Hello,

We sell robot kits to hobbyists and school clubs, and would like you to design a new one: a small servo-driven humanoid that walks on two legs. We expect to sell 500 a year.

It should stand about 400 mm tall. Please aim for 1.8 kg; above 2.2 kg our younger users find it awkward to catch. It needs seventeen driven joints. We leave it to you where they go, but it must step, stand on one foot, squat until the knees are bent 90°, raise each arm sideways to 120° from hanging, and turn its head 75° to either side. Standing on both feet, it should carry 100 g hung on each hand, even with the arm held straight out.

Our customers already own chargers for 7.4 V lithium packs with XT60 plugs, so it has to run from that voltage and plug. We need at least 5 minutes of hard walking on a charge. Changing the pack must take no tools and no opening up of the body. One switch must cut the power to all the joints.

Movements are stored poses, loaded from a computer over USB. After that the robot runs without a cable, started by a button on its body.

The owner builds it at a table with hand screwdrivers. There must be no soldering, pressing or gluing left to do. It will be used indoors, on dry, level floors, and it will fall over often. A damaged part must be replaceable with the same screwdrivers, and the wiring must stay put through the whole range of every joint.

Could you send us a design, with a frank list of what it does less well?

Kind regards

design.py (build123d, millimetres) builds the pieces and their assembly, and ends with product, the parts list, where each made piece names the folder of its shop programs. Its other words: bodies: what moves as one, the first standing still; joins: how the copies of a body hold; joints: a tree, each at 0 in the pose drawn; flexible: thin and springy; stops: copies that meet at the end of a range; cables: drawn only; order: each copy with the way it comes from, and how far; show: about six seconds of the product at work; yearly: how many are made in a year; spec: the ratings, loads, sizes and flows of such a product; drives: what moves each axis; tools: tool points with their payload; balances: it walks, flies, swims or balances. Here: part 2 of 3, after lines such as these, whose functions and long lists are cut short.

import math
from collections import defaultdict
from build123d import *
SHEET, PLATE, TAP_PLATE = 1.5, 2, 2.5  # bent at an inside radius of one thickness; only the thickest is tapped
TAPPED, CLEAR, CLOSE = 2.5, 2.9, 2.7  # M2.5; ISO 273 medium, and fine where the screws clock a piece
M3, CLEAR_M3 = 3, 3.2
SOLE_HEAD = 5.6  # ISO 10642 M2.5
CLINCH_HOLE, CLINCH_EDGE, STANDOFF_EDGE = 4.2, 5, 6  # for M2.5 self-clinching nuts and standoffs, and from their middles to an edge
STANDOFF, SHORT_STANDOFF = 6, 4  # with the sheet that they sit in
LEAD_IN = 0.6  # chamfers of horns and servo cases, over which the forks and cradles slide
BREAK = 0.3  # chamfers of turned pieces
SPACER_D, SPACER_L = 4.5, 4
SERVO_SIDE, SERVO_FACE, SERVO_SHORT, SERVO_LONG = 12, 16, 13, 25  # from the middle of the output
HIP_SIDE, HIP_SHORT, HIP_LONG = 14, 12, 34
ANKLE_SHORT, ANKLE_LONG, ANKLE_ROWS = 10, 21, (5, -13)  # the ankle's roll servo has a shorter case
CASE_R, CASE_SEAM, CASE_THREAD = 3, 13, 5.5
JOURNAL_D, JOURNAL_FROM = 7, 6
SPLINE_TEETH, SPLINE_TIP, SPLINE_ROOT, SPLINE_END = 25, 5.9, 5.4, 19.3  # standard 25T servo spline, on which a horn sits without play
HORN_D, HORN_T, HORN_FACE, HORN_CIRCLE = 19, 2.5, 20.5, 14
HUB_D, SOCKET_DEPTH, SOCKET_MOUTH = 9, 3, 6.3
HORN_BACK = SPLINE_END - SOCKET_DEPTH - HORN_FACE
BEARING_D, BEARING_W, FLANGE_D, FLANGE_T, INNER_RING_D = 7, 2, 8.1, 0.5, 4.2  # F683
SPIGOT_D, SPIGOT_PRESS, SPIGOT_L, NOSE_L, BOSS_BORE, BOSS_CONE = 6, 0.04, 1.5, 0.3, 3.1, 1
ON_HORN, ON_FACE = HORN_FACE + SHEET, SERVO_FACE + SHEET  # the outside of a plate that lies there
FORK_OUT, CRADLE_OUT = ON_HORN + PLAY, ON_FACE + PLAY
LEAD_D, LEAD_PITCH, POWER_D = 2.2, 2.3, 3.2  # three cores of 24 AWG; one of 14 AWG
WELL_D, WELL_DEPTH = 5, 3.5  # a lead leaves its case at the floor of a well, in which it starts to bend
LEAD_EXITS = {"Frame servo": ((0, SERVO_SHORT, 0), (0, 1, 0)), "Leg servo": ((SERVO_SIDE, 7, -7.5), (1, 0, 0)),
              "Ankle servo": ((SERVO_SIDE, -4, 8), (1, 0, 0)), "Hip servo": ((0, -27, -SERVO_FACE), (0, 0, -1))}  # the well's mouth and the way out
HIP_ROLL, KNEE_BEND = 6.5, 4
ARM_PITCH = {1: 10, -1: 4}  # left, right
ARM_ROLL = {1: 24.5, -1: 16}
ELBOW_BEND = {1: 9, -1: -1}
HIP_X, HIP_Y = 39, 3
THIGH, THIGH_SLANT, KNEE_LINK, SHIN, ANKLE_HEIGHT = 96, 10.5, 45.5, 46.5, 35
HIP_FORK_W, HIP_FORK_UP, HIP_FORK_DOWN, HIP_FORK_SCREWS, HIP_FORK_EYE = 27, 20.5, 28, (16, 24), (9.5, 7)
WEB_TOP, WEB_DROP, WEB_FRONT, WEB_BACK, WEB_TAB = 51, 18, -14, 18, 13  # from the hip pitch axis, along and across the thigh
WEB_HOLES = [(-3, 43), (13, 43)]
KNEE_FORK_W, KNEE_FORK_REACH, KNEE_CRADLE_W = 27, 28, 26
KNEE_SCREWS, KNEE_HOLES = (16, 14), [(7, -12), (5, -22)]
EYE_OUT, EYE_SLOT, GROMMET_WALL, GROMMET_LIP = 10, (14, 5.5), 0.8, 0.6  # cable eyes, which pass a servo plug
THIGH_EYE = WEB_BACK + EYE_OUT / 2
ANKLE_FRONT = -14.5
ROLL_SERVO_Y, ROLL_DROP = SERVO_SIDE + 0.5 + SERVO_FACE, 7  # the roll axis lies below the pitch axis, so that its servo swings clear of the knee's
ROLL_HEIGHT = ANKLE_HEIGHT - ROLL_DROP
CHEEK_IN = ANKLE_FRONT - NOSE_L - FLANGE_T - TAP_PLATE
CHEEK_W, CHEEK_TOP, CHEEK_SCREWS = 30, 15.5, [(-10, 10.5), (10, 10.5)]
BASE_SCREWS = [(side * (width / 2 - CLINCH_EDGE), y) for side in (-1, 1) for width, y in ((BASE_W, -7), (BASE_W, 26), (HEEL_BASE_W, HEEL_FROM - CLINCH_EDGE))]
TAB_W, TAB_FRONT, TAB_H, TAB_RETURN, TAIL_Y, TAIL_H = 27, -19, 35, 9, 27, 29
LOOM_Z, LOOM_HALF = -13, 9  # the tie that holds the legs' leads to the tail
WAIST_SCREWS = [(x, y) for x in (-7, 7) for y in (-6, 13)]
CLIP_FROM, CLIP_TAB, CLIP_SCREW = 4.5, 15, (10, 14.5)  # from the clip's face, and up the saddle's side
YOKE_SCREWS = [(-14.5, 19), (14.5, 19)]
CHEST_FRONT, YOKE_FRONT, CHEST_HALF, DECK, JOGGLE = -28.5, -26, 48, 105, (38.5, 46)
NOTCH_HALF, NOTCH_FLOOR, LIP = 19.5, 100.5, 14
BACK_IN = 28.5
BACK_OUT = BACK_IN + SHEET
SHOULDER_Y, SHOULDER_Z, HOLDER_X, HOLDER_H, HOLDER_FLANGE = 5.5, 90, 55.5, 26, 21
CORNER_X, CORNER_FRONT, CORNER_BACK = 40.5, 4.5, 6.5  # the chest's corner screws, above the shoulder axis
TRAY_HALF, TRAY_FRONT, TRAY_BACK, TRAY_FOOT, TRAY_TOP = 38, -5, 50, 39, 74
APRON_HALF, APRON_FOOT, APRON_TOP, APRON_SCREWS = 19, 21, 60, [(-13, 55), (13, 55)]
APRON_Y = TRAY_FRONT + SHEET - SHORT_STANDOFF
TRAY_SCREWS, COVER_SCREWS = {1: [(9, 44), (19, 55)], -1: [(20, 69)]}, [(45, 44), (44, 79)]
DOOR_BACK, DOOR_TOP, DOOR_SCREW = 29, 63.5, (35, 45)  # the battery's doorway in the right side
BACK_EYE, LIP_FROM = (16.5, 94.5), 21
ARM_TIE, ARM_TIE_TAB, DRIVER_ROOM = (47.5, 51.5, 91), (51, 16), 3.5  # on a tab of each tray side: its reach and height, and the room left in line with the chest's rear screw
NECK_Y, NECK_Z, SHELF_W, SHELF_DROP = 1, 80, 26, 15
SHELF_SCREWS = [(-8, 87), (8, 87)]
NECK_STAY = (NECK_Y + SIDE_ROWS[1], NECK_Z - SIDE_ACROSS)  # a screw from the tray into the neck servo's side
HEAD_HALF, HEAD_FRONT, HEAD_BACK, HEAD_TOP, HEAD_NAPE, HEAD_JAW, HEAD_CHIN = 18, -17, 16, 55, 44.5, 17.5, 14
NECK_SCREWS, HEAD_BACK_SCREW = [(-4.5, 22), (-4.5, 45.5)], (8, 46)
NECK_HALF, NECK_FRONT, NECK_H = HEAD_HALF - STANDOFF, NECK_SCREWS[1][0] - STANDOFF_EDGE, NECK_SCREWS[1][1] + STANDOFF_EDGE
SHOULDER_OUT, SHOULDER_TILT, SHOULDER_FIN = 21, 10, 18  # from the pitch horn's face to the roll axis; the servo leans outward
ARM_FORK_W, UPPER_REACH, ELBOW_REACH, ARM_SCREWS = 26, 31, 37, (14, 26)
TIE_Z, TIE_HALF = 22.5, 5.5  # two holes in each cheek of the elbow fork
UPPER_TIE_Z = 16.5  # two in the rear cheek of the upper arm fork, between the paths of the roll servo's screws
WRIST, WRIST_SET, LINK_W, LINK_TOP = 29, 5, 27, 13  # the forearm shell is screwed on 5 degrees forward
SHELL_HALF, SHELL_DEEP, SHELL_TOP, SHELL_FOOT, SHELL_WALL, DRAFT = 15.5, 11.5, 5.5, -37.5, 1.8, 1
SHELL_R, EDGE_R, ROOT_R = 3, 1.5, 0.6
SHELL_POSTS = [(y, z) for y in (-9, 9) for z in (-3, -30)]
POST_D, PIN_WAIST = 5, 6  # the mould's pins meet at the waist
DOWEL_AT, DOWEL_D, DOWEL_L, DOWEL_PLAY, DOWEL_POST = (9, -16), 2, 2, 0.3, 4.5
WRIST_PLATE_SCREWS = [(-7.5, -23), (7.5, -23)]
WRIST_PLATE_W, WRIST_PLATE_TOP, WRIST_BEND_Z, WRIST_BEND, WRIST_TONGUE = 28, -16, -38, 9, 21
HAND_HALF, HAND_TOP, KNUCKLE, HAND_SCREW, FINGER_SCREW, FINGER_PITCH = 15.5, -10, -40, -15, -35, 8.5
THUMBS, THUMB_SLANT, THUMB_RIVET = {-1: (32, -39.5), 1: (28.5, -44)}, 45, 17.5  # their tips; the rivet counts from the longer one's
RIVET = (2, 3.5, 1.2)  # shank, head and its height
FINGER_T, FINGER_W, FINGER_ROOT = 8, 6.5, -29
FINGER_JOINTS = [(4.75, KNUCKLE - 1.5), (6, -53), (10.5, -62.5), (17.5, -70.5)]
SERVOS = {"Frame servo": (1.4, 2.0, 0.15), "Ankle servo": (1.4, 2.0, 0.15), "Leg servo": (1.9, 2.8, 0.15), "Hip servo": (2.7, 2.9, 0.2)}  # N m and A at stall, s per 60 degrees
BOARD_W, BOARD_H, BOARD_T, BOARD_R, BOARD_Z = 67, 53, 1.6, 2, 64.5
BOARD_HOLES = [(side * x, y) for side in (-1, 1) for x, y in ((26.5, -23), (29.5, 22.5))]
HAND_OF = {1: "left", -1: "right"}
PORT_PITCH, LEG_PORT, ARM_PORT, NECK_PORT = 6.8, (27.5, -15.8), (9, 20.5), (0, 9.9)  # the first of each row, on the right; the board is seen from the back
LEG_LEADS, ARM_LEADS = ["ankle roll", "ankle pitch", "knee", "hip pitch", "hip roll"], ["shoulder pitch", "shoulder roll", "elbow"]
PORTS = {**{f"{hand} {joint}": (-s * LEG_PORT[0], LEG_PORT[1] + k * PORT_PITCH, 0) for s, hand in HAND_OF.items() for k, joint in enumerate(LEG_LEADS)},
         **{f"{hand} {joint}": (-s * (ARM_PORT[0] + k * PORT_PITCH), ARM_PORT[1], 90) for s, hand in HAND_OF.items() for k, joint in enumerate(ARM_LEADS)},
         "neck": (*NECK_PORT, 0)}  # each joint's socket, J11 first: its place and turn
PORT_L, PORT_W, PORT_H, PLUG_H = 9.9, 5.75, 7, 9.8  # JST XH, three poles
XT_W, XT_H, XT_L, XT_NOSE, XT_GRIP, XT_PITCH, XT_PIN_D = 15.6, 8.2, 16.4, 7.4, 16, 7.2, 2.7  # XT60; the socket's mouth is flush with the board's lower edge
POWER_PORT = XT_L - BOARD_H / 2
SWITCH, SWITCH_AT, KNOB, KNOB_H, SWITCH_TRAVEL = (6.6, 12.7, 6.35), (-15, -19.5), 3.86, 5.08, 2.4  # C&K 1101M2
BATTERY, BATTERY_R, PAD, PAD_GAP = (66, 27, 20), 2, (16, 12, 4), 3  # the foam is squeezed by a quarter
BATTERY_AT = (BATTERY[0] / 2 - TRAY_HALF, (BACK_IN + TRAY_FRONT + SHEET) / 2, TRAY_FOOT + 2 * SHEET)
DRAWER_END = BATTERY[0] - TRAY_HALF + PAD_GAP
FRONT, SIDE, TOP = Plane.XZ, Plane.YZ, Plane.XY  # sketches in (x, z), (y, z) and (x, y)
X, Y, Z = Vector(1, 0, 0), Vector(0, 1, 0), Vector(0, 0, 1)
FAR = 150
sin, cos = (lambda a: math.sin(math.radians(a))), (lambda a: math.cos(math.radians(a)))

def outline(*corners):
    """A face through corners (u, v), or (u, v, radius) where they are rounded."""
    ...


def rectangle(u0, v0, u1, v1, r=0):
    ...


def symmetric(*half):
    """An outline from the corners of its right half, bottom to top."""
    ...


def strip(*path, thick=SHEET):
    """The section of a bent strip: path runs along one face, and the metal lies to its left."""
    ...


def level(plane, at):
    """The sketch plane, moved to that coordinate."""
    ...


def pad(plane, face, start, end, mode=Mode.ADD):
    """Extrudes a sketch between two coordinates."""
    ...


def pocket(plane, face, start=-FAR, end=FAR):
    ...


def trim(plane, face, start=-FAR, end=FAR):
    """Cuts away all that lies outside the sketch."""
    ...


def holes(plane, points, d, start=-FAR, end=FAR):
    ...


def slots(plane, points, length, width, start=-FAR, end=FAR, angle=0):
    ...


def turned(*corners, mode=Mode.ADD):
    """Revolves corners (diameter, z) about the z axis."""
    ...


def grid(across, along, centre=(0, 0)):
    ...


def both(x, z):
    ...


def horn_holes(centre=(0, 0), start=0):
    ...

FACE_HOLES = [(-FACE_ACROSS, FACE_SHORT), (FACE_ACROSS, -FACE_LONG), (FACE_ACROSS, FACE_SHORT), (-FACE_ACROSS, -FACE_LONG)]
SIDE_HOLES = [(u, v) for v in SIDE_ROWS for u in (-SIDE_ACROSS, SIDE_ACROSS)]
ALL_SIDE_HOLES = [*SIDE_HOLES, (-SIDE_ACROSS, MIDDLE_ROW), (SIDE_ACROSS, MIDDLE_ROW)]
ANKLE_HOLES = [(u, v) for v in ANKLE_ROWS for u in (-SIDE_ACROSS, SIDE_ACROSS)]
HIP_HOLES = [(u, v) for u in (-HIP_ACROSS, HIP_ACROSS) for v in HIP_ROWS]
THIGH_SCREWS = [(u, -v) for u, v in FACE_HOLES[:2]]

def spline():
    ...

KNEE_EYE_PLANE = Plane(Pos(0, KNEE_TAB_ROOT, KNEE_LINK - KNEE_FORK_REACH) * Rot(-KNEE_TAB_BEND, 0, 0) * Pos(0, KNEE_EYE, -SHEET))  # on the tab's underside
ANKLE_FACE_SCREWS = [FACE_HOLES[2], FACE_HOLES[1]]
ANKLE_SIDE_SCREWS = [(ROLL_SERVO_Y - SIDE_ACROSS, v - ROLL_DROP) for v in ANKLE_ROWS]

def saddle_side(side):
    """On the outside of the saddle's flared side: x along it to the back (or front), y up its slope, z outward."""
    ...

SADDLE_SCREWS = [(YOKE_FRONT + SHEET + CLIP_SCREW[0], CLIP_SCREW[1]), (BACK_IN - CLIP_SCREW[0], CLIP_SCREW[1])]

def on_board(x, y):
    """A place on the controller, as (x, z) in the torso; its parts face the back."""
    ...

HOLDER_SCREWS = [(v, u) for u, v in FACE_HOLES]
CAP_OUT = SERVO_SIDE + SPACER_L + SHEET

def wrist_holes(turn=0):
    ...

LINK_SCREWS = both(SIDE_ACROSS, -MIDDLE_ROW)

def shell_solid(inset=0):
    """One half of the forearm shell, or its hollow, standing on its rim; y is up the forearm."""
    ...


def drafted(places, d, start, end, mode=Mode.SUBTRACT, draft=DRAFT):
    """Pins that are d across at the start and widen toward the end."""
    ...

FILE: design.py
def make_forearm_shell():
    """A cup with four posts for the through screws, and a dowel and a socket that locate the other half."""
    floor, (dowel, socket) = SHELL_DEEP - SHELL_WALL, both(*DOWEL_AT)
    with BuildPart() as shell:
        add(shell_solid())
        add(shell_solid(SHELL_WALL), mode=Mode.SUBTRACT)
        for places, d, end in ((SHELL_POSTS, POST_D, 0), ([socket], DOWEL_POST, 0), ([dowel], DOWEL_D, -DOWEL_L)):
            drafted(places, d, end, floor, Mode.ADD)
            drafted(places, d, floor - 2 * ROOT_R, floor, Mode.ADD, 35)
        drafted([socket], DOWEL_D + DOWEL_PLAY - 2 * floor * math.tan(math.radians(DRAFT)), floor, 0)
        drafted(SHELL_POSTS, CLOSE, PIN_WAIST, 0)
        drafted(SHELL_POSTS, CLOSE, PIN_WAIST, SHELL_DEEP)
    return shell.part


HAND_SCREWS = [(k * FINGER_PITCH, HAND_SCREW) for k in (-1, 0, 1)]
FINGER_SCREWS = [(k * FINGER_PITCH, FINGER_SCREW) for k in (-1, 0, 1)]
HAND_PLANE = Plane((0, 0, WRIST_BEND_Z), x_dir=(0, 1, 0), z_dir=(cos(WRIST_BEND), 0, -sin(WRIST_BEND)))


def make_wrist_plate():
    """On the outside of the splice plate; its tongue is bent inward and carries the hand."""
    half = WRIST_PLATE_W / 2
    with BuildPart() as plate:
        pad(FRONT, strip((0, WRIST_PLATE_TOP), (0, WRIST_BEND_Z), (-WRIST_TONGUE * sin(WRIST_BEND), WRIST_BEND_Z - WRIST_TONGUE * cos(WRIST_BEND)), thick=PLATE), -half, half)
        trim(HAND_PLANE, symmetric((half, -WRIST_TONGUE, 6), (half, FAR / 2)))
        holes(SIDE, WRIST_PLATE_SCREWS, CLOSE)
        holes(HAND_PLANE, HAND_SCREWS, CLEAR)
    return plate.part


def on_thumb(tip, back, across=0, *radius):
    """A place on a thumb, measured from its tip."""
    way = Vector(-cos(THUMB_SLANT), -sin(THUMB_SLANT))
    return (*tuple(Vector(-tip[0], tip[1]) - way * back + Z.cross(way) * across)[:2], *radius)


RIVET_AT = on_thumb(THUMBS[-1], THUMB_RIVET)


def thumb(tip):
    """A hand's side, with a thumb that has a notch at its joint."""
    edge = [(17, -3.5), (15.5, -2.6, 1), (14, -3.3), (0, -2.5, 2), (0, 2.5, 2), (14, 3.3), (15.5, 2.6, 1), (19, 3.5, 1.5)]
    return outline((1, HAND_TOP), (-7, HAND_TOP, 3), *[on_thumb(tip, *corner) for corner in edge], (-7, KNUCKLE, 2), (1, KNUCKLE))


def make_hand():
    """The back of the hand is x = 0."""
    with BuildPart() as hand:
        pad(TOP, strip((-40, -HAND_HALF), (0, -HAND_HALF), (0, HAND_HALF), (-40, HAND_HALF)), KNUCKLE - 10, HAND_TOP)
        for side, tip in THUMBS.items():
            trim(FRONT, thumb(tip), 0, side * FAR)
        holes(FRONT, [(-6.5, HAND_TOP - 5), (-7.5, HAND_TOP - 16)], 3)
        holes(FRONT, [RIVET_AT], RIVET[0] + 0.1, -FAR, 0)
        holes(SIDE, HAND_SCREWS, CLINCH_HOLE, -SHEET, 0)
        holes(SIDE, FINGER_SCREWS, CLEAR, -SHEET, 0)
    return hand.part


def make_finger():
    """Three segments with a notch at each joint; its root lies inside the back of the hand."""
    spine = [Vector(-x, z) for x, z in [(FINGER_JOINTS[0][0], FINGER_ROOT), *FINGER_JOINTS]]
    ways = [(b - a).normalized() for a, b in zip(spine, spine[1:])]
    edges = []
    for side in (1, -1):
        half = side * FINGER_W / 2
        edge = [(*tuple(spine[0] + Z.cross(ways[0]) * half)[:2], 1)]
        for joint, before, after in zip(spine[1:], ways, ways[1:]):
            notch = joint + Z.cross(before + after).normalized() * (half - side * 0.8)
            edge += [tuple(p)[:2] for p in (joint - before * 1.5 + Z.cross(before) * half, notch, joint + after * 1.5 + Z.cross(after) * half)]
        edges.append([*edge, (*tuple(spine[-1] + Z.cross(ways[-1]) * half * 0.8)[:2], 2)])
    with BuildPart() as finger:
        pad(FRONT, outline(*edges[0], *reversed(edges[1])), -FINGER_T / 2, FINGER_T / 2)
        holes(SIDE, [(0, FINGER_SCREW)], TAPPED)
    return finger.part


# ---------------------------------------------------------------- Bought pieces
def servo_case(kind, side, short, long):
    """Three mouldings with seams between them, bored for the output and the lead."""
    pad(TOP, rectangle(-side, -long, side, short, CASE_R), -SERVO_FACE, SERVO_FACE)
    chamfer(edges().filter_by(lambda e: abs(e.center().Z) > SERVO_FACE - 0.1), LEAD_IN)
    for z in (-CASE_SEAM, CASE_SEAM):
        trim(TOP, rectangle(0.3 - side, 0.3 - long, side - 0.3, short - 0.3, CASE_R - 0.3), z - 0.15, z + 0.15)
    holes(TOP, [(0, 0)], JOURNAL_D + 0.1, JOURNAL_FROM, FAR)
    mouth, outward = LEAD_EXITS[kind]
    holes(Plane(mouth, z_dir=outward), [(0, 0)], WELL_D, -WELL_DEPTH, 1)


def face_threads():
    for way in (-1, 1):
        holes(TOP, FACE_HOLES, TAPPED, way * (SERVO_FACE - CASE_THREAD), way * FAR)


def side_threads(points, side):
    for way in (-1, 1):
        holes(SIDE, [(v, u) for u, v in points], TAPPED, way * (side - CASE_THREAD), way * FAR)


def pivot_seat():
    holes(TOP, [(0, 0)], SPIGOT_D, -FAR, SPIGOT_L + 0.3 - SERVO_FACE)
    holes(TOP, [(0, 0)], M3, -FAR, 8 - SERVO_FACE)


def make_frame_servo_case():
    with BuildPart() as case:
        servo_case("Frame servo", SERVO_SIDE, SERVO_SHORT, SERVO_LONG)
        face_threads()
        side_threads(ALL_SIDE_HOLES, SERVO_SIDE)
        pivot_seat()
    return case.part


def make_leg_servo_case():
    with BuildPart() as case:
        servo_case("Leg servo", SERVO_SIDE, SERVO_SHORT, SERVO_LONG)
        face_threads()
        holes(TOP, [(0, 0)], JOURNAL_D + 0.1)
        holes(FRONT, [(-7, 0)], 3, SERVO_SHORT - 0.5, FAR)  # the dimple of the moulding's gate
    return case.part


def make_ankle_servo_case():
    with BuildPart() as case:
        servo_case("Ankle servo", SERVO_SIDE, ANKLE_SHORT, ANKLE_LONG)
        side_threads(ANKLE_HOLES, SERVO_SIDE)
    return case.part


def make_hip_servo_case():
    with BuildPart() as case:
        servo_case("Hip servo", HIP_SIDE, HIP_SHORT, HIP_LONG)
        side_threads(HIP_HOLES, HIP_SIDE)
        pivot_seat()
    return case.part


def make_servo_output(through=False):
    with BuildPart() as output:
        holes_from, collar = SPLINE_END - 7, SERVO_FACE + 0.1
        turned((0, 0 if through else JOURNAL_FROM), (JOURNAL_D, 0 if through else JOURNAL_FROM), (JOURNAL_D, collar), (0, collar))
        pad(TOP, outline(*spline()), collar, SPLINE_END)
        turned((SPLINE_ROOT - 2 * BREAK, SPLINE_END), (JOURNAL_D, SPLINE_END), (JOURNAL_D, SPLINE_END - BREAK - (JOURNAL_D - SPLINE_ROOT) / 2), mode=Mode.SUBTRACT)
        holes(TOP, [(0, 0)], M3, holes_from, FAR)
        if through:
            add(output.part.rotate(Axis.X, 180))
    return output.part


def make_horn():
    """Its face is z = 0. A notch in the rim lies in line with a hole and a tooth, so that the two horns of a through shaft go on alike."""
    with BuildPart() as horn:
        turned((CLEAR_M3, 0), (HORN_D - 2 * LEAD_IN, 0), (HORN_D, -LEAD_IN), (HORN_D, -HORN_T), (HUB_D, -HORN_T), (HUB_D, HORN_BACK + BREAK), (HUB_D - 2 * BREAK, HORN_BACK),
               (SOCKET_MOUTH, HORN_BACK), (CLEAR_M3, HORN_BACK + (SOCKET_MOUTH - CLEAR_M3) / 2))
        pocket(TOP, outline(*spline()), HORN_BACK, HORN_BACK + SOCKET_DEPTH)
        holes(TOP, horn_holes(), TAPPED)
        holes(TOP, [(HORN_D / 2, 0)], 0.8)
    return horn.part


def make_bearing_outer():
    """Its flange stands on z = 0."""
    with BuildPart() as ring:
        turned((INNER_RING_D + 0.1, 0.2), (5.9, 0.2), (5.9, 0), (FLANGE_D, 0), (FLANGE_D, FLANGE_T), (BEARING_D, FLANGE_T), (BEARING_D, BEARING_W - BREAK),
               (BEARING_D - 2 * BREAK, BEARING_W), (5.9, BEARING_W), (5.9, BEARING_W - 0.2), (INNER_RING_D + 0.1, BEARING_W - 0.2))
    return ring.part


def make_sleeve(bore, d, length):
    with BuildPart() as sleeve:
        turned((bore, 0), (d, 0), (d, length), (bore, length))
    return sleeve.part


def make_clinch_nut():
    """Its knurl, which the sheet flows into, isn't drawn"""
    with BuildPart() as nut:
        turned((TAPPED, -0.9), (CLINCH_HOLE, -0.9), (CLINCH_HOLE, 0), (6.3, 0), (6.3, 1.5), (TAPPED, 1.5))
    return nut.part


def make_grommet():
    """Its groove takes the sheet between z = 0 and z = SHEET."""
    length, width = EYE_SLOT
    with BuildPart() as grommet:
        with BuildSketch(level(TOP, -GROMMET_WALL)):
            SlotOverall(length + 2 * GROMMET_LIP, width + 2 * GROMMET_LIP)
        extrude(amount=SHEET + 2 * GROMMET_WALL)
        trim(TOP, rectangle(-length / 2, -width / 2, length / 2, width / 2, width / 2), 0, SHEET)
        slots(TOP, [(0, 0)], length - 2 * GROMMET_WALL, width - 2 * GROMMET_WALL)
    return grommet.part


def tie_band(*half):
    """A cord round corners that lie on its middle line, with its knot at the second. The knot's ends, which are tucked under, aren't drawn"""
    with BuildPart() as tie:
        for grow, mode in ((0.4, Mode.ADD), (-0.4, Mode.SUBTRACT)):
            pad(TOP, symmetric(*[(x + grow, y + grow * math.copysign(1, y)) for x, y in half]), -0.4, 0.4, mode)
        x, y = half[1]
        pad(TOP, rectangle(x - 0.4, y - 0.4, x + 3, y + 2.2, 1.2), -1.5, 1.5)
    return tie.part


def make_cord_tie():
    """Drawn through two holes of a cheek or tab, whose outside is y = 0, and knotted over one or two leads."""
    return tie_band((TIE_HALF, -SHEET - 0.4), (TIE_HALF, 0.6), (LEAD_PITCH, LEAD_D + 0.6))


def make_loom_tie():
    """Drawn through the pelvis's tail, and over ten leads in two layers."""
    return tie_band((LOOM_HALF, -TAP_PLATE - 0.4), (LOOM_HALF, 0.6), (2.7 * LEAD_PITCH, 2 * LEAD_D + 0.5))


PAN_HEADS = {2.5: (5, 2.1), 3: (5.6, 2.4)}  # ISO 7045
THUMB_SCREW = (11, 2.5, 5, 6.5, 5)  # DIN 464 M2.5: head and its height, collar, height of both, thread's length


def make_screw(d, length):
    head, high = PAN_HEADS[d]
    with BuildPart() as screw:
        turned((0, -length), (0.76 * d, -length), (d, 0.12 * d - length), (d, 0), (head, 0), (head, high, 0.55 * high), (0, high))
        with Locations((0, 0, high)):
            Box(0.55 * head, 0.12 * head, high, mode=Mode.SUBTRACT)
            Box(0.12 * head, 0.55 * head, high, mode=Mode.SUBTRACT)
    return screw.part


def make_thumb_screw():
    """Its knurl isn't drawn"""
    head, rim, collar, high, length = THUMB_SCREW
    with BuildPart() as screw:
        turned((0, -length), (TAPPED - 2 * BREAK, -length), (TAPPED, BREAK - length), (TAPPED, 0), (collar, 0), (collar, high - rim), (head, high - rim, BREAK), (head, high, BREAK), (0, high))
    return screw.part


def make_rivet():
    """Set in a sheet that lies under z = 0."""
    d, head, high = RIVET
    ball = (head ** 2 / 4 + high ** 2) / (2 * high)
    with BuildPart() as rivet:
        with Locations((0, 0, high - ball)):
            Sphere(ball)
        split(bisect_by=Plane.XY)
        mirror(about=Plane.XY.offset(-SHEET / 2))
        turned((0, -SHEET), (d, -SHEET), (d, 0), (0, 0))
    return rivet.part


def make_sole_screw():
    with BuildPart() as screw:
        turned((0, -5), (1.9, -5), (TAPPED, -4.7), (TAPPED, -1.55), (SOLE_HEAD, 0), (0, 0))
        with BuildSketch():
            RegularPolygon(0.75, 6, major_radius=False)
        extrude(amount=-1, mode=Mode.SUBTRACT)
    return screw.part


def make_socket(length, width, high, floor=2):
    """A shroud with a keyway in one wall; its pins aren't drawn"""
    with BuildPart() as socket:
        pad(TOP, rectangle(-length / 2, -width / 2, length / 2, width / 2), 0, high)
        pocket(TOP, plug_section(length, width), floor, high)
    return socket.part


def plug_section(length, width, grip=0):
    u, v = length / 2 - 0.8 + grip, width / 2 - 0.8 + grip
    return symmetric((u, -v), (u, v), (1, v), (1, v + 0.8))


def make_servo_plug():
    with BuildPart() as plug:
        pad(TOP, plug_section(PORT_L, PORT_W, 0.015), 2, PLUG_H)
    return plug.part


def make_battery_plug():
    """Its nose fills the socket; its body stands clear below the board, with a hollow for a finger in each end."""
    with BuildPart() as plug:
        pad(TOP, plug_section(XT_W, XT_H, 0.015), XT_L - XT_NOSE, XT_L)
        pad(TOP, rectangle(-XT_W / 2, -XT_H / 2, XT_W / 2, XT_H / 2, 1), XT_L, XT_L + XT_GRIP)
        holes(FRONT, both(XT_W / 2 + 14, XT_L + XT_GRIP / 2), 30)
    return plug.part


def make_battery():
    with BuildPart() as pack:
        Box(*BATTERY, align=(Align.CENTER, Align.CENTER, Align.MIN))
        fillet(pack.edges(), BATTERY_R)
    return pack.part


def make_switch():
    """Stands on the board at z = 0."""
    wide, long, high = SWITCH
    x, y = KNOB / 2 + 0.1, (KNOB + SWITCH_TRAVEL) / 2
    with BuildPart() as switch:
        pad(TOP, rectangle(-wide / 2, -long / 2, wide / 2, long / 2, 0.5), 0, high)
        pocket(TOP, rectangle(-x, -y, x, y), high - 2, high)
    return switch.part


def make_switch_slider():
    """Pushed up: switched on."""
    with BuildPart() as slider:
        pad(TOP, rectangle(-KNOB / 2, (SWITCH_TRAVEL - KNOB) / 2, KNOB / 2, (SWITCH_TRAVEL + KNOB) / 2, 0.5), SWITCH[2] - 1.9, SWITCH[2] + KNOB_H)
    return slider.part


# ---------------------------------------------------------------- The robot, copy by copy, in the order of assembly
places, bodies = defaultdict(list), defaultdict(list)
joins, joints, stops, drives, order, leads = [], [], [], [], [], {}
BRIGHT, BLACK = "Screw", "Black screw"


def point(frame, *spot):
    return [round(v, 3) for v in (frame * Pos(*spot)).position]


def way(frame, direction):
    return [round(v, 6) for v in (frame * Pos(direction)).position - frame.position]


def facing(z, y=None, at=(0, 0, 0)):
    """A place whose z and y axes point so."""
    y = y or (Y if abs(z.Z) > 0.9 else Z)
    return Location(Plane(at, x_dir=y.cross(z), z_dir=z))


def spots(plane, points, at):
    return [level(plane, at).from_local_coords(p) for p in points]


def copy(piece, place, body):
    places[piece].append(place)
    bodies[body].append(name := f"{piece}-{len(places[piece])}")
    return name


def put(steps, names, frame=None, direction=None, travel=20):
    steps.append({"put": [names] if isinstance(names, str) else names, **({"from": way(frame, direction), "travel": travel} if frame else {})})
    return names


def put_group(steps, name, members, frame, direction, travel):
    steps.append({"group": name, "steps": members})
    put(steps, "@" + name, frame, direction, travel)


def screw(steps, kind, size, body, frame, points, outward):
    """Screws whose heads bear at these points."""
    return put(steps, [copy(f"{kind} {size}", frame * facing(outward, at=p), body) for p in points], frame, outward, float(size.split("x")[1]) + 1)


def spacers(steps, piece, body, frame, points, outward, come=None):
    return put(steps, [copy(piece, frame * facing(outward, at=p), body) for p in points], frame, come or outward, 6)


def clinch(steps, host, body, frame, points, outward, piece="Clinch nut"):
    """A standoff is drawn as a sleeve that enters from outside; its flush head, which is pressed in from the other face, is left off"""
    joins.extend([name, host, "press"] for name in spacers(steps, piece, body, frame, points, outward))


def grommet(steps, host, body, place):
    joins.append([put(steps, copy("Grommet", place, body), place, Z, 5), host, "snap"])  # slit, laid round the leads and squeezed into its eye


def tie(steps, piece, place, body, host):
    steps.append({"put": [name := copy(piece, place, body)], "in_place": "tied"})
    joins.append([name, host, "tie"])


def servo(kind, joint, frame, body, driven_frame, driven, axis, short_end, turn=0):
    """Case and output; gives their names, and where the output stands."""
    case, output = frame * facing(axis, short_end), driven_frame * facing(axis, short_end) * Rot(0, 0, turn)
    names = [copy(kind + " case", case, body), copy(kind + " output", output, driven)]
    (stall, _, seconds), (mouth, outward) = SERVOS[kind], LEAD_EXITS[kind]
    drives.append({"joint": joint, "by": names, "rated": round(stall / 3, 2), "peak": stall, "speed": round(60 / seconds), "brake": False})  # a third of stall can be held; the speed is without load
    leads[joint] = (body, case, Vector(mouth) - Vector(outward) * WELL_DEPTH, outward)
    return names, output


def horn(steps, output, body, far_end=False):
    end = output * Rot(180 * far_end, 0, 0)
    put(steps, copy("Horn", end * Pos(0, 0, HORN_FACE), body), end, Z, 6)
    return end


def horn_screws(steps, end, body, outside=FORK_OUT, level_pair=BLACK, centre=BLACK):
    """The centre screw holds the horn on its spline and centres the cheek; four screws clock and clamp it."""
    screw(steps, centre, "M3x6", body, end, [Z * HORN_FACE], Z)
    for kind, pair in ((level_pair, horn_holes()[:2]), (BLACK, horn_holes()[2:])):
        screw(steps, kind, "M2.5x4", body, end, spots(TOP, pair, outside), Z)


def boss(steps, frame, outward, body, case):
    joins.append([put(steps, copy("Pivot boss", frame * facing(outward, at=outward * SERVO_FACE), body), frame, outward, 6), case, "press"])


def bearing(steps, frame, outward, flange, host, body, inner_body):
    """Pressed in from the inside of its cheek, up to its flange."""
    place = frame * facing(outward, at=flange)
    rings = [copy("Bearing outer ring", place, body), copy("Bearing inner ring", place, inner_body)]
    joins.append([rings[0], host, "press"])
    return put(steps, rings, frame, -outward, 5)


def hinge(name, on, moves, frame, axis, low, high, **more):
    joints.append({"name": name, "type": "hinge", "on": on, "moves": moves, "at": point(frame, 0, 0, 0), "axis": way(frame, axis), "range": [low, high], **more})


HIP_Z = ROLL_HEIGHT + (THIGH * cos(THIGH_SLANT) + KNEE_LINK + SHIN * cos(KNEE_BEND) + ROLL_DROP) * cos(HIP_ROLL)
PELVIS = Pos(0, 0, HIP_Z + HIP_FORK_UP)
TORSO = PELVIS * Pos(0, 0, TAP_PLATE + SHEET)
NECK = TORSO * Pos(0, NECK_Y, NECK_Z)
BOARD = TORSO * facing(Y, Z, (0, BACK_IN + STANDOFF, BOARD_Z))
BEARING_IN = FORK_OUT - SHEET - FLANGE_T
POWER_SOCKET = BOARD * facing(-Y, Z, (0, POWER_PORT, BOARD_T + XT_H / 2))
frames = {}
for s, hand in HAND_OF.items():
    f = frames[s] = {"fork": Pos(s * HIP_X, HIP_Y, HIP_Z)}
    f["hip"] = f["fork"] * Rot(0, -s * HIP_ROLL, 0)
    f["thigh"] = f["hip"] * Rot(-THIGH_SLANT, 0, 0) * Pos(0, 0, -THIGH)
    f["link"] = f["thigh"] * Rot(THIGH_SLANT, 0, 0)
    f["knee"] = f["link"] * Pos(0, 0, -KNEE_LINK)
    f["shin"] = f["knee"] * Rot(KNEE_BEND, 0, 0)
    f["shin end"] = f["shin"] * Pos(0, 0, -SHIN)
    f["ankle"] = f["shin end"] * Rot(-KNEE_BEND, 0, 0)
    f["roll"] = f["ankle"] * Pos(0, 0, -ROLL_DROP)
    f["foot"] = f["roll"] * Rot(0, s * HIP_ROLL, 0)
    f["pitch"] = TORSO * Pos(s * (HOLDER_X - SERVO_FACE), SHOULDER_Y, SHOULDER_Z)
    f["pitched"] = f["pitch"] * Rot(-ARM_PITCH[s], 0, 0)
    f["shoulder"] = f["pitched"] * Pos(s * (HORN_FACE + SHOULDER_OUT), 0, 0)
    f["roll servo"] = f["shoulder"] * Rot(0, -s * SHOULDER_TILT, 0)
    f["arm"] = f["shoulder"] * Rot(0, -s * ARM_ROLL[s], 0)
    f["arm end"] = f["arm"] * Pos(0, 0, -UPPER_REACH - ELBOW_REACH)
    f["elbow"] = f["arm end"] * Rot(0, s * ELBOW_BEND[s], 0)
    f["wrist"] = f["elbow"] * Pos(0, 0, -WRIST) * Rot(-WRIST_SET, 0, 0) * Rot(0, 0, 90 - s * 90)
    f["hand"] = f["wrist"] * Pos(SERVO_SIDE, 0, WRIST_BEND_Z) * Rot(0, WRIST_BEND, 0)


def build_waist(steps):
    put(steps, copy("Pelvis", PELVIS, "torso"))
    for s, hand in HAND_OF.items():
        frame, fork = frames[s]["fork"], []
        bearing(fork, frame, Y, Y * BEARING_IN, put(fork, copy("Hip fork", frame, "torso")), "torso", f"{hand} thigh")
        put_group(steps, f"{hand} hip fork", fork, frame, -Z, 10)
        screw(steps, BLACK, "M2.5x4", "torso", frame, spots(TOP, grid(*HIP_FORK_SCREWS), HIP_FORK_UP - SHEET), -Z)
    put(steps, copy("Pelvis tab", TORSO, "torso"), TORSO, -Y, 45)
    put(steps, copy("Waist saddle", TORSO, "torso"), TORSO, Z, 10)
    screw(steps, BLACK, "M2.5x6", "torso", TORSO, spots(TOP, WAIST_SCREWS, SHEET), Z)
    for name, frame in (("front clip", TORSO * Pos(0, YOKE_FRONT + SHEET, 0)), ("rear clip", TORSO * Pos(0, BACK_IN, 0) * Rot(0, 0, 180))):
        unit = []
        clip = put(unit, copy("Waist clip", frame, "torso"))
        clinch(unit, clip, "torso", frame, spots(FRONT, YOKE_SCREWS, SHEET), Y)
        for s in HAND_OF:
            clinch(unit, clip, "torso", frame, spots(saddle_side(s), [(s * CLIP_SCREW[0], CLIP_SCREW[1])], -2 * SHEET), -saddle_side(s).z_dir)
        put_group(steps, name, unit, TORSO, Z, 25)
    for s in HAND_OF:
        screw(steps, BRIGHT, "M2.5x5", "torso", TORSO, spots(saddle_side(s), [(s * y, up) for y, up in SADDLE_SCREWS], 0), saddle_side(s).z_dir)


def build_tray():
    steps = []
    tray = put(steps, copy("Battery tray", TORSO, "torso"))
    clinch(steps, tray, "torso", TORSO, spots(SIDE, [DOOR_SCREW], SHEET - TRAY_HALF), X)
    clinch(steps, tray, "torso", TORSO, spots(FRONT, APRON_SCREWS, TRAY_FRONT + SHEET), -Y, "Short standoff")
    put(steps, copy("Apron", TORSO, "torso"), TORSO, -Y, 5)
    screw(steps, BLACK, "M2.5x5", "torso", TORSO, spots(FRONT, APRON_SCREWS, APRON_Y - SHEET), -Y)
    return steps


def build_controller():
    """Gives the steps, and the servo sockets with their places."""
    steps, frame = [], BOARD * Pos(*SWITCH_AT, BOARD_T)
    board = put(steps, copy("Controller", BOARD, "torso"))
    ports = [BOARD * Pos(x, y, BOARD_T) * Rot(0, 0, turn) for x, y, turn in PORTS.values()]
    sockets = put(steps, [copy("Servo socket", place, "torso") for place in ports], BOARD, Z, 5)
    power = put(steps, copy("Power socket", POWER_SOCKET, "torso"), BOARD, Z, 5)
    switch, slider = put(steps, [copy("Main switch", frame, "torso"), copy("Switch slider", frame, "switch slider")], BOARD, Z, 5)
    joins.extend([name, board, "solder"] for name in [*sockets, power, switch])
    joints.append({"name": "switch", "type": "slide", "on": "torso", "moves": "switch slider", "at": point(frame, 0, 0, 0), "axis": [0, 0, -1], "range": [0, SWITCH_TRAVEL], "holds_by": [slider, switch]})
    stops.extend({"joint": "switch", "at": end, "between": [slider, switch]} for end in (0, SWITCH_TRAVEL))
    return steps, sockets, ports


def fit_battery(steps):
    """Goes in before the right arm, and stays unplugged until the robot is closed. Later the drawer comes out under that arm, which is swung forward for it; the pack is charged outside the robot."""
    drawer = []
    door = put(drawer, copy("Battery door", TORSO, "torso"))
    joins.append([put(drawer, copy("Battery pad", TORSO * facing(-X, Z, (DRAWER_END, BATTERY_AT[1], BATTERY_AT[2] + BATTERY[2] / 2)), "torso"), TORSO, -X, 5), door, "glue"])
    put(drawer, copy("Battery", TORSO * Pos(*BATTERY_AT), "torso"), TORSO, Z, 25)
    put_group(steps, "battery drawer", drawer, TORSO, -X, 75)
    screw(steps, "Thumb screw", "M2.5x5", "torso", TORSO, spots(SIDE, [DOOR_SCREW], -TRAY_HALF - SHEET), -X)

def build_torso(steps):
    """Gives the ends of the three outputs, and the servo sockets with their places."""
    back, ends = [], {}
    plate = put(back, copy("Back plate", TORSO, "torso"))
    clinch(back, plate, "torso", TORSO, spots(FRONT, [on_board(*p) for p in BOARD_HOLES], BACK_IN), Y, "Standoff")
    for s in HAND_OF:
        clinch(back, plate, "torso", TORSO, spots(SIDE, TRAY_SCREWS[s], s * (TRAY_HALF - 2 * SHEET)), X * -s)
        grommet(back, plate, "torso", TORSO * facing(Y, X, (s * BACK_EYE[0], BACK_IN, BACK_EYE[1])))
    for s, hand in HAND_OF.items():
        frame, unit = frames[s]["pitch"], []
        holder = put(unit, copy("Shoulder holder", frame * Rot(0, 90 - s * 90, 0) * Pos(SERVO_FACE, 0, 0), "torso"))
        clinch(unit, holder, "torso", TORSO, spots(FRONT, [(s * CORNER_X, SHOULDER_Z + k * CORNER_BACK) for k in (-1, 1)], BACK_IN - SHEET), -Y)
        clinch(unit, holder, "torso", TORSO, [(s * CORNER_X, CHEST_FRONT + SHEET + SHORT_STANDOFF, SHOULDER_Z + CORNER_FRONT)], -Y, "Short standoff")
        names, output = servo("Frame servo", f"{hand} shoulder pitch", frame, "torso", frames[s]["pitched"], f"{hand} shoulder", X * s, Y)
        put(unit, names, frame, X * -s, 25)
        screw(unit, BRIGHT, "M2.5x6", "torso", frame, spots(SIDE, HOLDER_SCREWS, s * ON_FACE), X * s)
        ends[s] = horn(unit, output, f"{hand} shoulder")
        put_group(back, f"{hand} shoulder drive", unit, frame, -Y, 10)
        screw(back, BLACK, "M2.5x5", "torso", TORSO, spots(FRONT, [(s * CORNER_X, SHOULDER_Z - CORNER_BACK)], BACK_OUT), Y)
        hinge(f"{hand} shoulder pitch", "torso", f"{hand} shoulder", frame, -X, -90 - ARM_PITCH[s], 90 - ARM_PITCH[s])
    unit = []
    clinch(unit, put(unit, copy("Neck shelf", NECK * Pos(0, 0, SERVO_FACE), "torso")), "torso", TORSO, spots(FRONT, SHELF_SCREWS, BACK_IN - SHEET), -Y)
    names, output = servo("Frame servo", "neck", NECK, "torso", NECK, "head", Z, Y, 45)
    put(unit, names, NECK, -Z, 20)
    screw(unit, BLACK, "M2.5x6", "torso", NECK, spots(TOP, FACE_HOLES, ON_FACE), Z)
    ends[0] = horn(unit, output, "head")
    put_group(back, "neck drive", unit, NECK, -Y, 55)
    screw(back, BLACK, "M2.5x5", "torso", TORSO, spots(FRONT, SHELF_SCREWS, BACK_OUT), Y)
    hinge("neck", "torso", "head", NECK, Z, -90, 90)

    unit, sockets, ports = build_controller()
    put_group(back, "controller", unit, BOARD, Z, 15)
    screw(back, BRIGHT, "M2.5x6", "torso", BOARD, spots(TOP, BOARD_HOLES, BOARD_T), Z)

    put_group(back, "battery tray", build_tray(), TORSO, -Z, 100)
    for s in HAND_OF:
        for kind, spot in zip((BRIGHT, BLACK), TRAY_SCREWS[s]):
            screw(back, kind, "M2.5x5", "torso", TORSO, spots(SIDE, [spot], s * TRAY_HALF), X * s)
    screw(back, BLACK, "M2.5x6", "torso", TORSO, spots(SIDE, [NECK_STAY], -SERVO_SIDE - SHEET), -X)
    put_group(steps, "torso", back, TORSO, Z, 30)
    screw(steps, BLACK, "M2.5x5", "torso", TORSO, spots(FRONT, YOKE_SCREWS, BACK_OUT), Y)
    return ends, sockets, ports


def build_head(steps, end):
    frame, fork, back = NECK * Pos(0, 0, HORN_FACE), [], []
    neck, nape = put(fork, copy("Neck fork", frame, "head")), put(back, copy("Head back", frame, "head"))
    for s in HAND_OF:
        clinch(fork, neck, "head", frame, spots(SIDE, NECK_SCREWS, s * (NECK_HALF - SHEET)), X * s, "Standoff")
        clinch(back, nape, "head", frame, spots(SIDE, [HEAD_BACK_SCREW], s * (HEAD_HALF - 2 * SHEET)), X * -s)
    put_group(steps, "neck fork", fork, frame, Z, 10)
    horn_screws(steps, end, "head", ON_HORN)
    put(steps, copy("Head", frame, "head"), frame, Z, 45)
    put_group(steps, "head back", back, frame, Z, 20)
    for s in HAND_OF:
        screw(steps, BLACK, "M2.5x5", "head", frame, spots(SIDE, [*NECK_SCREWS, HEAD_BACK_SCREW], s * HEAD_HALF), X * s)


def close_torso(steps):
    """Plugs, ties and the two covers, which come off again with head and limbs in place."""
    plugs = put(steps, [copy("Servo plug", place, "torso") for place in servo_ports], BOARD, Z, 8)
    joins.extend([plug, socket, "press"] for plug, socket in zip(plugs, servo_sockets))
    tie(steps, "Loom tie", TORSO * Pos(0, TAIL_Y, LOOM_Z), "torso", "Pelvis-1")
    for s in HAND_OF:
        tie(steps, "Cord tie", TORSO * facing(X * s, Y, (s * ARM_TIE[0], *ARM_TIE[1:])), "torso", "Battery tray-1")
    unit = []
    cover = put(unit, copy("Back cover", TORSO, "torso"))
    for s in HAND_OF:
        clinch(unit, cover, "torso", TORSO, spots(SIDE, COVER_SCREWS, s * (TRAY_HALF - 2 * SHEET)), X * -s)
    put_group(steps, "back cover", unit, TORSO, Y, 20)
    for s in HAND_OF:
        for kind, spot in zip((BRIGHT, BLACK), COVER_SCREWS):
            screw(steps, kind, "M2.5x5", "torso", TORSO, spots(SIDE, [spot], s * TRAY_HALF), X * s)
    steps.append({"put": [copy("Chest", TORSO, "torso")], "path": [[0, 0, LIP - 0.5], [0, -70, 0]]})
    screw(steps, BLACK, "M2.5x5", "torso", TORSO, spots(FRONT, both(CORNER_X, SHOULDER_Z + CORNER_FRONT), CHEST_FRONT), -Y)
    screw(steps, BRIGHT, "M2.5x5", "torso", TORSO, spots(FRONT, YOKE_SCREWS, YOKE_FRONT), -Y)
    screw(steps, BLACK, "M2.5x6", "torso", TORSO, spots(FRONT, both(CORNER_X, SHOULDER_Z + CORNER_BACK), BACK_OUT + SHEET), Y)


def build_ankle(s, hand):
    """Ankle block and foot; gives the steps and the two ends of the pitch output."""
    f, steps, ankle, foot, shin = frames[s], [], f"{hand} ankle", f"{hand} foot", f"{hand} shin"
    frame, behind = f["ankle"], Pos(0, ROLL_SERVO_Y, 0)
    cradle = put(steps, copy("Ankle cradle", frame, ankle))
    joins.append([put(steps, copy("Ankle pin", f["roll"] * facing(-Y, at=Y * (ANKLE_FRONT + SHEET)), ankle), frame, Y, 8), cradle, "press"])
    names, output = servo("Leg servo", f"{hand} ankle pitch", frame, ankle, f["shin end"], shin, X, Z)
    put(steps, names, frame, Z, 40)
    names, roll = servo("Ankle servo", f"{hand} ankle roll", f["roll"] * behind, ankle, f["foot"] * behind, foot, Y, Z)
    for k in (1, -1):
        screw(steps, BLACK, "M2.5x6", ankle, frame, spots(SIDE, ANKLE_FACE_SCREWS, k * CRADLE_OUT), X * k)
    put(steps, names, frame, Y, 15)
    for k in (1, -1):
        spacers(steps, "Spacer", ankle, frame, spots(SIDE, ANKLE_SIDE_SCREWS, k * SERVO_SIDE), X * k, Y)
        screw(steps, BLACK, "M2.5x10", ankle, frame, spots(SIDE, ANKLE_SIDE_SCREWS, k * CRADLE_OUT), X * k)
    ends = {k: horn(steps, output, shin, k < 0) for k in (1, -1)}
    heel, frame, plate, sole = horn(steps, roll, foot), f["foot"], [], []
    bearing(plate, frame, -Y, Y * (ANKLE_FRONT - NOSE_L), put(plate, copy("Bearing plate", frame * Pos(0, CHEEK_IN, 0), foot)), foot, ankle)
    put_group(steps, f"{hand} ankle bearing", plate, frame, -Y, 6)
    clinch(sole, put(sole, copy("Foot fork", frame, foot)), foot, frame, spots(TOP, BASE_SCREWS, PLATE + SHEET - ROLL_HEIGHT), Z)
    put(sole, copy(f"{hand.title()} foot", frame * Pos(0, 0, -ROLL_HEIGHT), foot), frame, -Z, 5)
    screw(sole, "Sole screw", "M2.5x5", foot, frame, spots(TOP, BASE_SCREWS, -ROLL_HEIGHT), -Z)
    put_group(steps, foot, sole, frame, -Z, 45)
    screw(steps, BRIGHT, "M2.5x4", foot, frame, spots(FRONT, CHEEK_SCREWS, CHEEK_IN - SHEET), -Y)
    horn_screws(steps, heel, foot)
    return steps, ends


def build_leg(whole, s, hand):
    f, steps = frames[s], []
    thigh, link, shin = f"{hand} thigh", f"{hand} knee link", f"{hand} shin"
    hip, frame = f["hip"], f["thigh"]
    names, roll = servo("Hip servo", f"{hand} hip roll", hip, thigh, f["fork"], "torso", -Y, Z)
    boss(steps, hip, Y, thigh, put(steps, names)[0])
    for k in (1, -1):
        put(steps, copy("Hip pad" if k > 0 else "Hip frame", hip * Pos(HIP_SIDE if k > 0 else -SERVO_FACE, 0, 0), thigh), hip, X * k, 5)
    screw(steps, BRIGHT, "M2.5x6", thigh, hip, spots(SIDE, HIP_HOLES[:2], SERVO_FACE), X)
    names, pitch = servo("Leg servo", f"{hand} hip pitch", frame, thigh, f["link"], link, -X, -Z)
    for k in (1, -1):
        put(steps, copy("Thigh plate" if k > 0 else "Broad thigh plate", frame * Pos(SERVO_FACE if k > 0 else -ON_FACE, 0, 0), thigh), hip, X * k, 8)
        screw(steps, BRIGHT, "M2.5x8", thigh, hip, spots(SIDE, HIP_HOLES[2:] if k > 0 else HIP_HOLES, k * ON_FACE), X * k)
        if k > 0:
            put(steps, names, frame, -X, 8)
            web = []
            tray = put(web, copy("Thigh web", frame * Pos(0, 0, WEB_TOP), thigh))
            for j in (1, -1):
                clinch(web, tray, thigh, frame, spots(SIDE, WEB_HOLES, j * (SERVO_FACE - SHEET)), X * -j)
            grommet(web, tray, thigh, frame * Pos(0, THIGH_EYE, WEB_TOP - SHEET))
            put_group(steps, f"{hand} thigh web", web, frame, -X, 8)
        screw(steps, BLACK, "M2.5x6", thigh, frame, spots(SIDE, THIGH_SCREWS, k * ON_FACE), X * k)
        screw(steps, BLACK, "M2.5x5", thigh, frame, spots(SIDE, WEB_HOLES, k * ON_FACE), X * k)
    hip_ends = {k: horn(steps, pitch, link, k > 0) for k in (1, -1)}

    frame, knee, web = f["knee"], [], KNEE_LINK - KNEE_FORK_REACH
    cradle = put(knee, copy("Knee cradle", frame, link))
    clinch(knee, cradle, link, frame, spots(TOP, grid(*KNEE_SCREWS), web - SHEET), -Z)
    grommet(knee, cradle, link, frame * KNEE_EYE_PLANE.location)
    put(knee, copy("Knee fork", f["link"] * Rot(0, 0, 90 + s * 90), link), frame, Z, 5)
    screw(knee, BLACK, "M2.5x5", link, frame, spots(TOP, grid(*KNEE_SCREWS), web + SHEET), Z)
    names, output = servo("Leg servo", f"{hand} knee", frame, link, f["shin"], shin, X, Z)
    put(knee, names, frame, -Z, 40)
    for k in (1, -1):
        screw(knee, BLACK, "M2.5x6", link, frame, spots(SIDE, FACE_HOLES[:2] if k > 0 else FACE_HOLES[2:], k * CRADLE_OUT), X * k)
    knee_ends = {k: horn(knee, output, shin, k < 0) for k in (1, -1)}
    put_group(steps, link, knee, frame, -Z, 30)

    ankle, ankle_ends = build_ankle(s, hand)
    for k in (1, -1):
        colours = (BLACK, BRIGHT) if k == s else (BRIGHT, BLACK)
        horn_screws(steps, hip_ends[k], link, FORK_OUT, *colours)
        put(steps, copy("Shin plate", f["shin"] * Pos(HORN_FACE if k > 0 else -ON_HORN, 0, 0), shin), hip, X * k, 5)
        horn_screws(steps, knee_ends[k], shin, ON_HORN, *colours)
        if k > 0:
            put_group(steps, f"{hand} ankle", ankle, hip, -X, 10)
        horn_screws(steps, ankle_ends[k], shin, ON_HORN, BRIGHT)

    end = horn(steps, roll, "torso")
    put_group(whole, f"{hand} leg", steps, f["fork"], -Z, 45)
    put(whole, copy("Hip disc", end * Pos(0, 0, FORK_OUT), "torso"), end, Z, 5)
    left, right, bottom, top = spots(TOP, horn_holes(), FORK_OUT + SHEET)
    screw(whole, BLACK, "M2.5x6", "torso", end, [left, right, bottom], Z)
    screw(whole, BRIGHT, "M2.5x6", "torso", end, [top], Z)
    screw(whole, BRIGHT, "M3x10", "torso", end, [Z * (FORK_OUT + SHEET)], Z)
    screw(whole, BRIGHT, "M3x12", thigh, hip, [Y * FORK_OUT], Y)

    hinge(f"{hand} hip roll", "torso", thigh, hip, Y * -s, -10 - HIP_ROLL, 45 - HIP_ROLL, after={f"{hand} shoulder roll": 60})  # the arm is lifted out of the leg's way
    hinge(f"{hand} hip pitch", thigh, link, f["link"], -X, -60, 60)  # the controller holds backward swing and knee to 110 together, from the straight leg, which keeps the heel off the thigh
    hinge(f"{hand} knee", link, shin, f["knee"], X, -KNEE_BEND, 100 - KNEE_BEND)
    hinge(f"{hand} ankle pitch", shin, f"{hand} ankle", f["ankle"], -X, -50 - KNEE_BEND, 50 - KNEE_BEND)  # toe-down is free up to 70 of knee; beyond that the controller holds the two to 120 together
    hinge(f"{hand} ankle roll", f"{hand} ankle", f"{hand} foot", f["roll"], Y * s, -25 - HIP_ROLL, 25 - HIP_ROLL)  # free up to 35 of toe-up; beyond that, under 50 of knee, the controller holds roll and toe-up to 50 together


def build_forearm(s, hand):
    """Elbow servo, shell and hand; gives the steps and the end of the elbow's output."""
    f, body, shell, fist, steps = frames[s], f"{hand} forearm", [], [], []
    frame, seam = f["wrist"], SERVO_SIDE - TAP_PLATE - SHELL_DEEP
    put(shell, copy("Splice plate", frame * Pos(SERVO_SIDE, 0, 0), body))
    for k in (1, -1):
        put(shell, copy("Forearm shell", frame * facing(X * k, Z, X * seam), body), frame, -X, 5)
    for kind, front in ((BRIGHT, -s), (BLACK, s)):
        screw(shell, kind, "M2.5x25", body, frame, spots(SIDE, [p for p in SHELL_POSTS if p[0] * front > 0], seam - SHELL_DEEP), -X)
    put(shell, copy("Wrist plate", frame * Pos(SERVO_SIDE, 0, 0), body), frame, X, 5)
    screw(shell, BLACK, "M2.5x4", body, frame, spots(SIDE, WRIST_PLATE_SCREWS, SERVO_SIDE + PLATE), X)
    clinch(fist, put(fist, copy("Hand", f["hand"], body)), body, f["hand"], spots(SIDE, HAND_SCREWS, -SHEET), -X)
    put(fist, copy("Rivet", f["hand"] * facing(-Y, at=spots(FRONT, [RIVET_AT], -HAND_HALF)[0]), body), f["hand"], -Y, 5)
    put(fist, [copy("Finger", f["hand"] * Pos(0, y, 0), body) for y, z in FINGER_SCREWS], f["hand"], -X, 10)
    screw(fist, BLACK, "M2.5x6", body, f["hand"], spots(SIDE, FINGER_SCREWS, 0), X)
    put_group(shell, f"{hand} hand", fist, f["hand"], -X, 5)
    screw(shell, BLACK, "M2.5x5", body, f["hand"], spots(SIDE, HAND_SCREWS, PLATE), X)

    elbow = f["elbow"]
    names, output = servo("Frame servo", f"{hand} elbow", elbow, body, f["arm end"], f"{hand} upper arm", Y, -Z)
    boss(steps, elbow, -Y, body, put(steps, names)[0])
    put(steps, copy("Forearm link", elbow * Pos(SERVO_SIDE if s > 0 else -SERVO_SIDE - PLATE, 0, 0), body), elbow, X * s, 5)
    screw(steps, BRIGHT, "M2.5x6", body, elbow, spots(SIDE, LINK_SCREWS, s * (SERVO_SIDE + PLATE)), X * s)
    put_group(steps, f"{hand} wrist", shell, frame, -X, 5)
    screw(steps, BRIGHT, "M2.5x4", body, frame, [X * (SERVO_SIDE + PLATE)], X)
    screw(steps, BLACK, "M2.5x4", body, frame, spots(SIDE, wrist_holes(), SERVO_SIDE + PLATE), X)
    end = horn(steps, output, f"{hand} upper arm")
    return steps, end


def build_arm(whole, s, hand, pitch_end):
    f, shoulder, upper, fore = frames[s], f"{hand} shoulder", f"{hand} upper arm", f"{hand} forearm"
    frame = f["shoulder"]
    put(whole, copy(f"{hand.title()} shoulder fork", frame, shoulder), frame, X * s, 5)
    horn_screws(whole, pitch_end, shoulder, ON_HORN)
    frame = f["roll servo"]
    names, output = servo("Frame servo", f"{hand} shoulder roll", frame, shoulder, f["arm"], upper, Y, Z)
    put(whole, names, frame, X * s, 30)
    for k in (1, -1):
        screw(whole, BLACK, "M2.5x6", shoulder, frame, spots(FRONT, [(s * u, v) for u, v in FACE_HOLES[:2]], k * CRADLE_OUT), Y * k)
    spacers(whole, "Spacer", shoulder, frame, spots(SIDE, SIDE_HOLES, s * SERVO_SIDE), X * s)
    put(whole, copy("Shoulder cap", frame * Rot(0, 0, 90 - s * 90), shoulder), frame, X * s, 30)
    screw(whole, BRIGHT, "M2.5x10", shoulder, frame, spots(SIDE, SIDE_HOLES, s * CAP_OUT), X * s)
    roll_end = horn(whole, output, upper)
    boss(whole, frame, -Y, shoulder, names[0])

    arm, steps, top = f["arm"], [], []
    fork = put(steps, copy("Elbow fork", f["arm end"] * Rot(0, 180, 0), upper))
    clinch(steps, fork, upper, arm, spots(TOP, grid(*ARM_SCREWS), -UPPER_REACH - SHEET), -Z)
    bearing(steps, f["arm end"], -Y, -Y * BEARING_IN, fork, upper, fore)
    upper_fork = put(top, copy("Upper arm fork", arm, upper))
    bearing(top, arm, -Y, -Y * BEARING_IN, upper_fork, upper, shoulder)
    put_group(steps, f"{hand} upper arm fork", top, arm, Z, 5)
    screw(steps, BLACK, "M2.5x5", upper, arm, spots(TOP, grid(*ARM_SCREWS), SHEET - UPPER_REACH), Z)
    forearm, elbow_end = build_forearm(s, hand)
    put_group(steps, fore, forearm, arm, -Z, 45)
    horn_screws(steps, elbow_end, upper)
    screw(steps, BRIGHT, "M3x12", fore, f["elbow"], [-Y * FORK_OUT], -Y)
    tie(steps, "Cord tie", f["arm end"] * Pos(0, FORK_OUT, TIE_Z), upper, fork)
    put_group(whole, f"{hand} arm", steps, arm, -Z, 45)
    horn_screws(whole, roll_end, upper)
    screw(whole, BRIGHT, "M3x12", shoulder, frame, [-Y * FORK_OUT], -Y)
    tie(whole, "Cord tie", arm * Pos(0, FORK_OUT, -UPPER_TIE_Z), upper, upper_fork)

    hinge(f"{hand} shoulder roll", shoulder, upper, frame, Y * -s, -ARM_ROLL[s], 150 - ARM_ROLL[s])  # plumb only with the arm swung forward or back; beside the leg, the hand meets it
    hinge(f"{hand} elbow", upper, fore, f["elbow"], Y * s, -80 - ELBOW_BEND[s], 80 - ELBOW_BEND[s], after={f"{hand} shoulder roll": 60})  # the hand is lifted clear of the hip


build_waist(order)
output_ends, servo_sockets, servo_ports = build_torso(order)
build_head(order, output_ends[0])
for s, hand in HAND_OF.items():
    build_leg(order, s, hand)
for s, hand in HAND_OF.items():
    if s < 0:
        fit_battery(order)
    build_arm(order, s, hand, output_ends[s])
close_torso(order)
joins.append([put(order, copy("Battery plug", POWER_SOCKET, "torso"), TORSO, -Z, XT_NOSE + 1), "Power socket-1", "press"])  # last, so that nothing is live before; plugs hold by their sprung contacts, and come out by hand


# ---------------------------------------------------------------- Cables
# Supply rails:
#   7.4 V, 58 A: lithium polymer pack with its own 50 A fuse -> two 14 AWG leads -> XT60 plug J1 -> power transistor Q1 -> the controller's inner planes.
#     The servos take 13.5 A at rated torque and 40.6 A if all stall. The main switch works Q1's gate, and so cuts all drives
#   7.4 V, 3 A, 17 times: the plane -> a resettable 3 A fuse for each servo socket, F11 to F27 -> its 24 AWG lead
#   3.3 V, 150 mA: regulator U2 behind a diode and a capacitor of its own, for processor U1, radio A1, start button, battery gauge and alarm; USB socket J2 loads the poses, through TVS array U3
# Each servo holds its motor, driver and potentiometer and has no brake. Its three-core lead (pulse, 7.4 V, ground) runs to its socket in PORTS:
#   J11 to J15: left ankle roll, ankle pitch, knee, hip pitch, hip roll; J16 to J20: the same of the right leg
#   J21 to J23: left shoulder pitch, shoulder roll, elbow; J24 to J26: the same of the right arm; J27: neck
# A lead is three twisted cores, drawn as one round cord
cables = []
PLUG_TOP = BACK_IN + STANDOFF + BOARD_T + PLUG_H
LOOP = 7  # the leads' bend radius
ON_SHEET = LEAD_D / 2 + 0.1
EYE_LANES, COVER_LANES, LANE_PITCH = (0, -1, -2, 1, 2), (0, -1, 1, -2, 2), 2.5  # of a leg's leads, from the ankle up
HIP_BOWS = [(12, 54, -22), (13, 58, -27), (13, 58, -22), (12, 54, -30), (8, 54, -20)]  # where each passes the hip axis: inward, behind and above it
UPRIGHT_FROM = {1: 37, -1: 22}  # the right leg's leads bow out lower down, behind the battery's


def cable(d, *route):
    """The route's points are (body, frame, place, direction)."""
    cables.append({"d": d, "finish": "black rubber", "through": [[body, point(frame, *spot), way(frame, Vector(heading).normalized())] for body, frame, spot, heading in route]})


def torso(spot, heading):
    return ("torso", TORSO, spot, heading)


def lead(joint, angle, *route):
    """From the servo's well along the route, and by a quarter turn into its plug, from that far round from +x toward +z."""
    x, z = on_board(*PORTS[joint][:2])
    cable(LEAD_D, leads[joint], *route, torso((x + LOOP * cos(angle), PLUG_TOP + LOOP, z + LOOP * sin(angle)), (-cos(angle), 0, -sin(angle))), torso((x, PLUG_TOP, z), -Y))


def wire_leg(s, hand):
    """Five leads climb the back of the leg side by side, through the eyes of knee cradle and thigh web, with a bow at each joint that is 10 or more longer than its range asks.
    The ankle's two stay beside the roll servo, below its top, until they are out of the knee's reach. Above the tie on the tail they leave a finger's room at plug and switch."""
    f, ankle, shin, link, thigh = frames[s], f"{hand} ankle", f"{hand} shin", f"{hand} knee link", f"{hand} thigh"
    beside = -SERVO_SIDE - SPACER_L / 2
    for k, joint in enumerate(LEG_LEADS):
        x, lane = EYE_LANES[k] * LEAD_PITCH, COVER_LANES[k]
        column, port_z = s * (LEG_PORT[0] + lane * LANE_PITCH), on_board(*PORTS[f"{hand} {joint}"][:2])[1]
        tied = (s * (lane + 3) * LEAD_PITCH / 2, TAIL_Y + ON_SHEET + 0.9 * LEAD_PITCH * (lane % 2), LOOM_Z)
        in_cover = [torso((column, PLUG_TOP + LOOP, z), Z) for z in (UPRIGHT_FROM[s], port_z - 20) if z >= UPRIGHT_FROM[s]]
        inward, behind, up = HIP_BOWS[k]
        above_hip = [(thigh, f["hip"], (-s * inward, behind, up), (-s, 0, 1)), torso(tied, Z), *in_cover]
        above_knee = [(thigh, f["thigh"], (x, THIGH_EYE, WEB_TOP - SHEET / 2), Z), *above_hip]
        from_eye = [(link, f["knee"] * KNEE_EYE_PLANE.location, (x, 0, SHEET / 2), Z), (thigh, f["thigh"], (x, 58, 8), Z), *above_knee]
        above_ankle = [(link, f["knee"], (x, 23, -7), -Y), (link, f["knee"], (x, 14, 2), Z), *from_eye]
        route = {"ankle roll": [(ankle, f["ankle"], (beside - 1.6, ROLL_SERVO_Y + 12.2, -5.4), (0, 0.6, 0.8)), (shin, f["shin"], (x - 7, 66, -20), Z), *above_ankle],
                 "ankle pitch": [(ankle, f["ankle"], (beside - 0.4, 27, 2), Y), (shin, f["shin"], (x - 7, 52, -22), Z), *above_ankle],
                 "knee": from_eye,
                 "hip pitch": [(thigh, f["thigh"], (7, 15.6, 0), Z), *above_knee],
                 "hip roll": above_hip}[joint]
        lead(f"{hand} {joint}", s * lane * 13 - 90, *route)
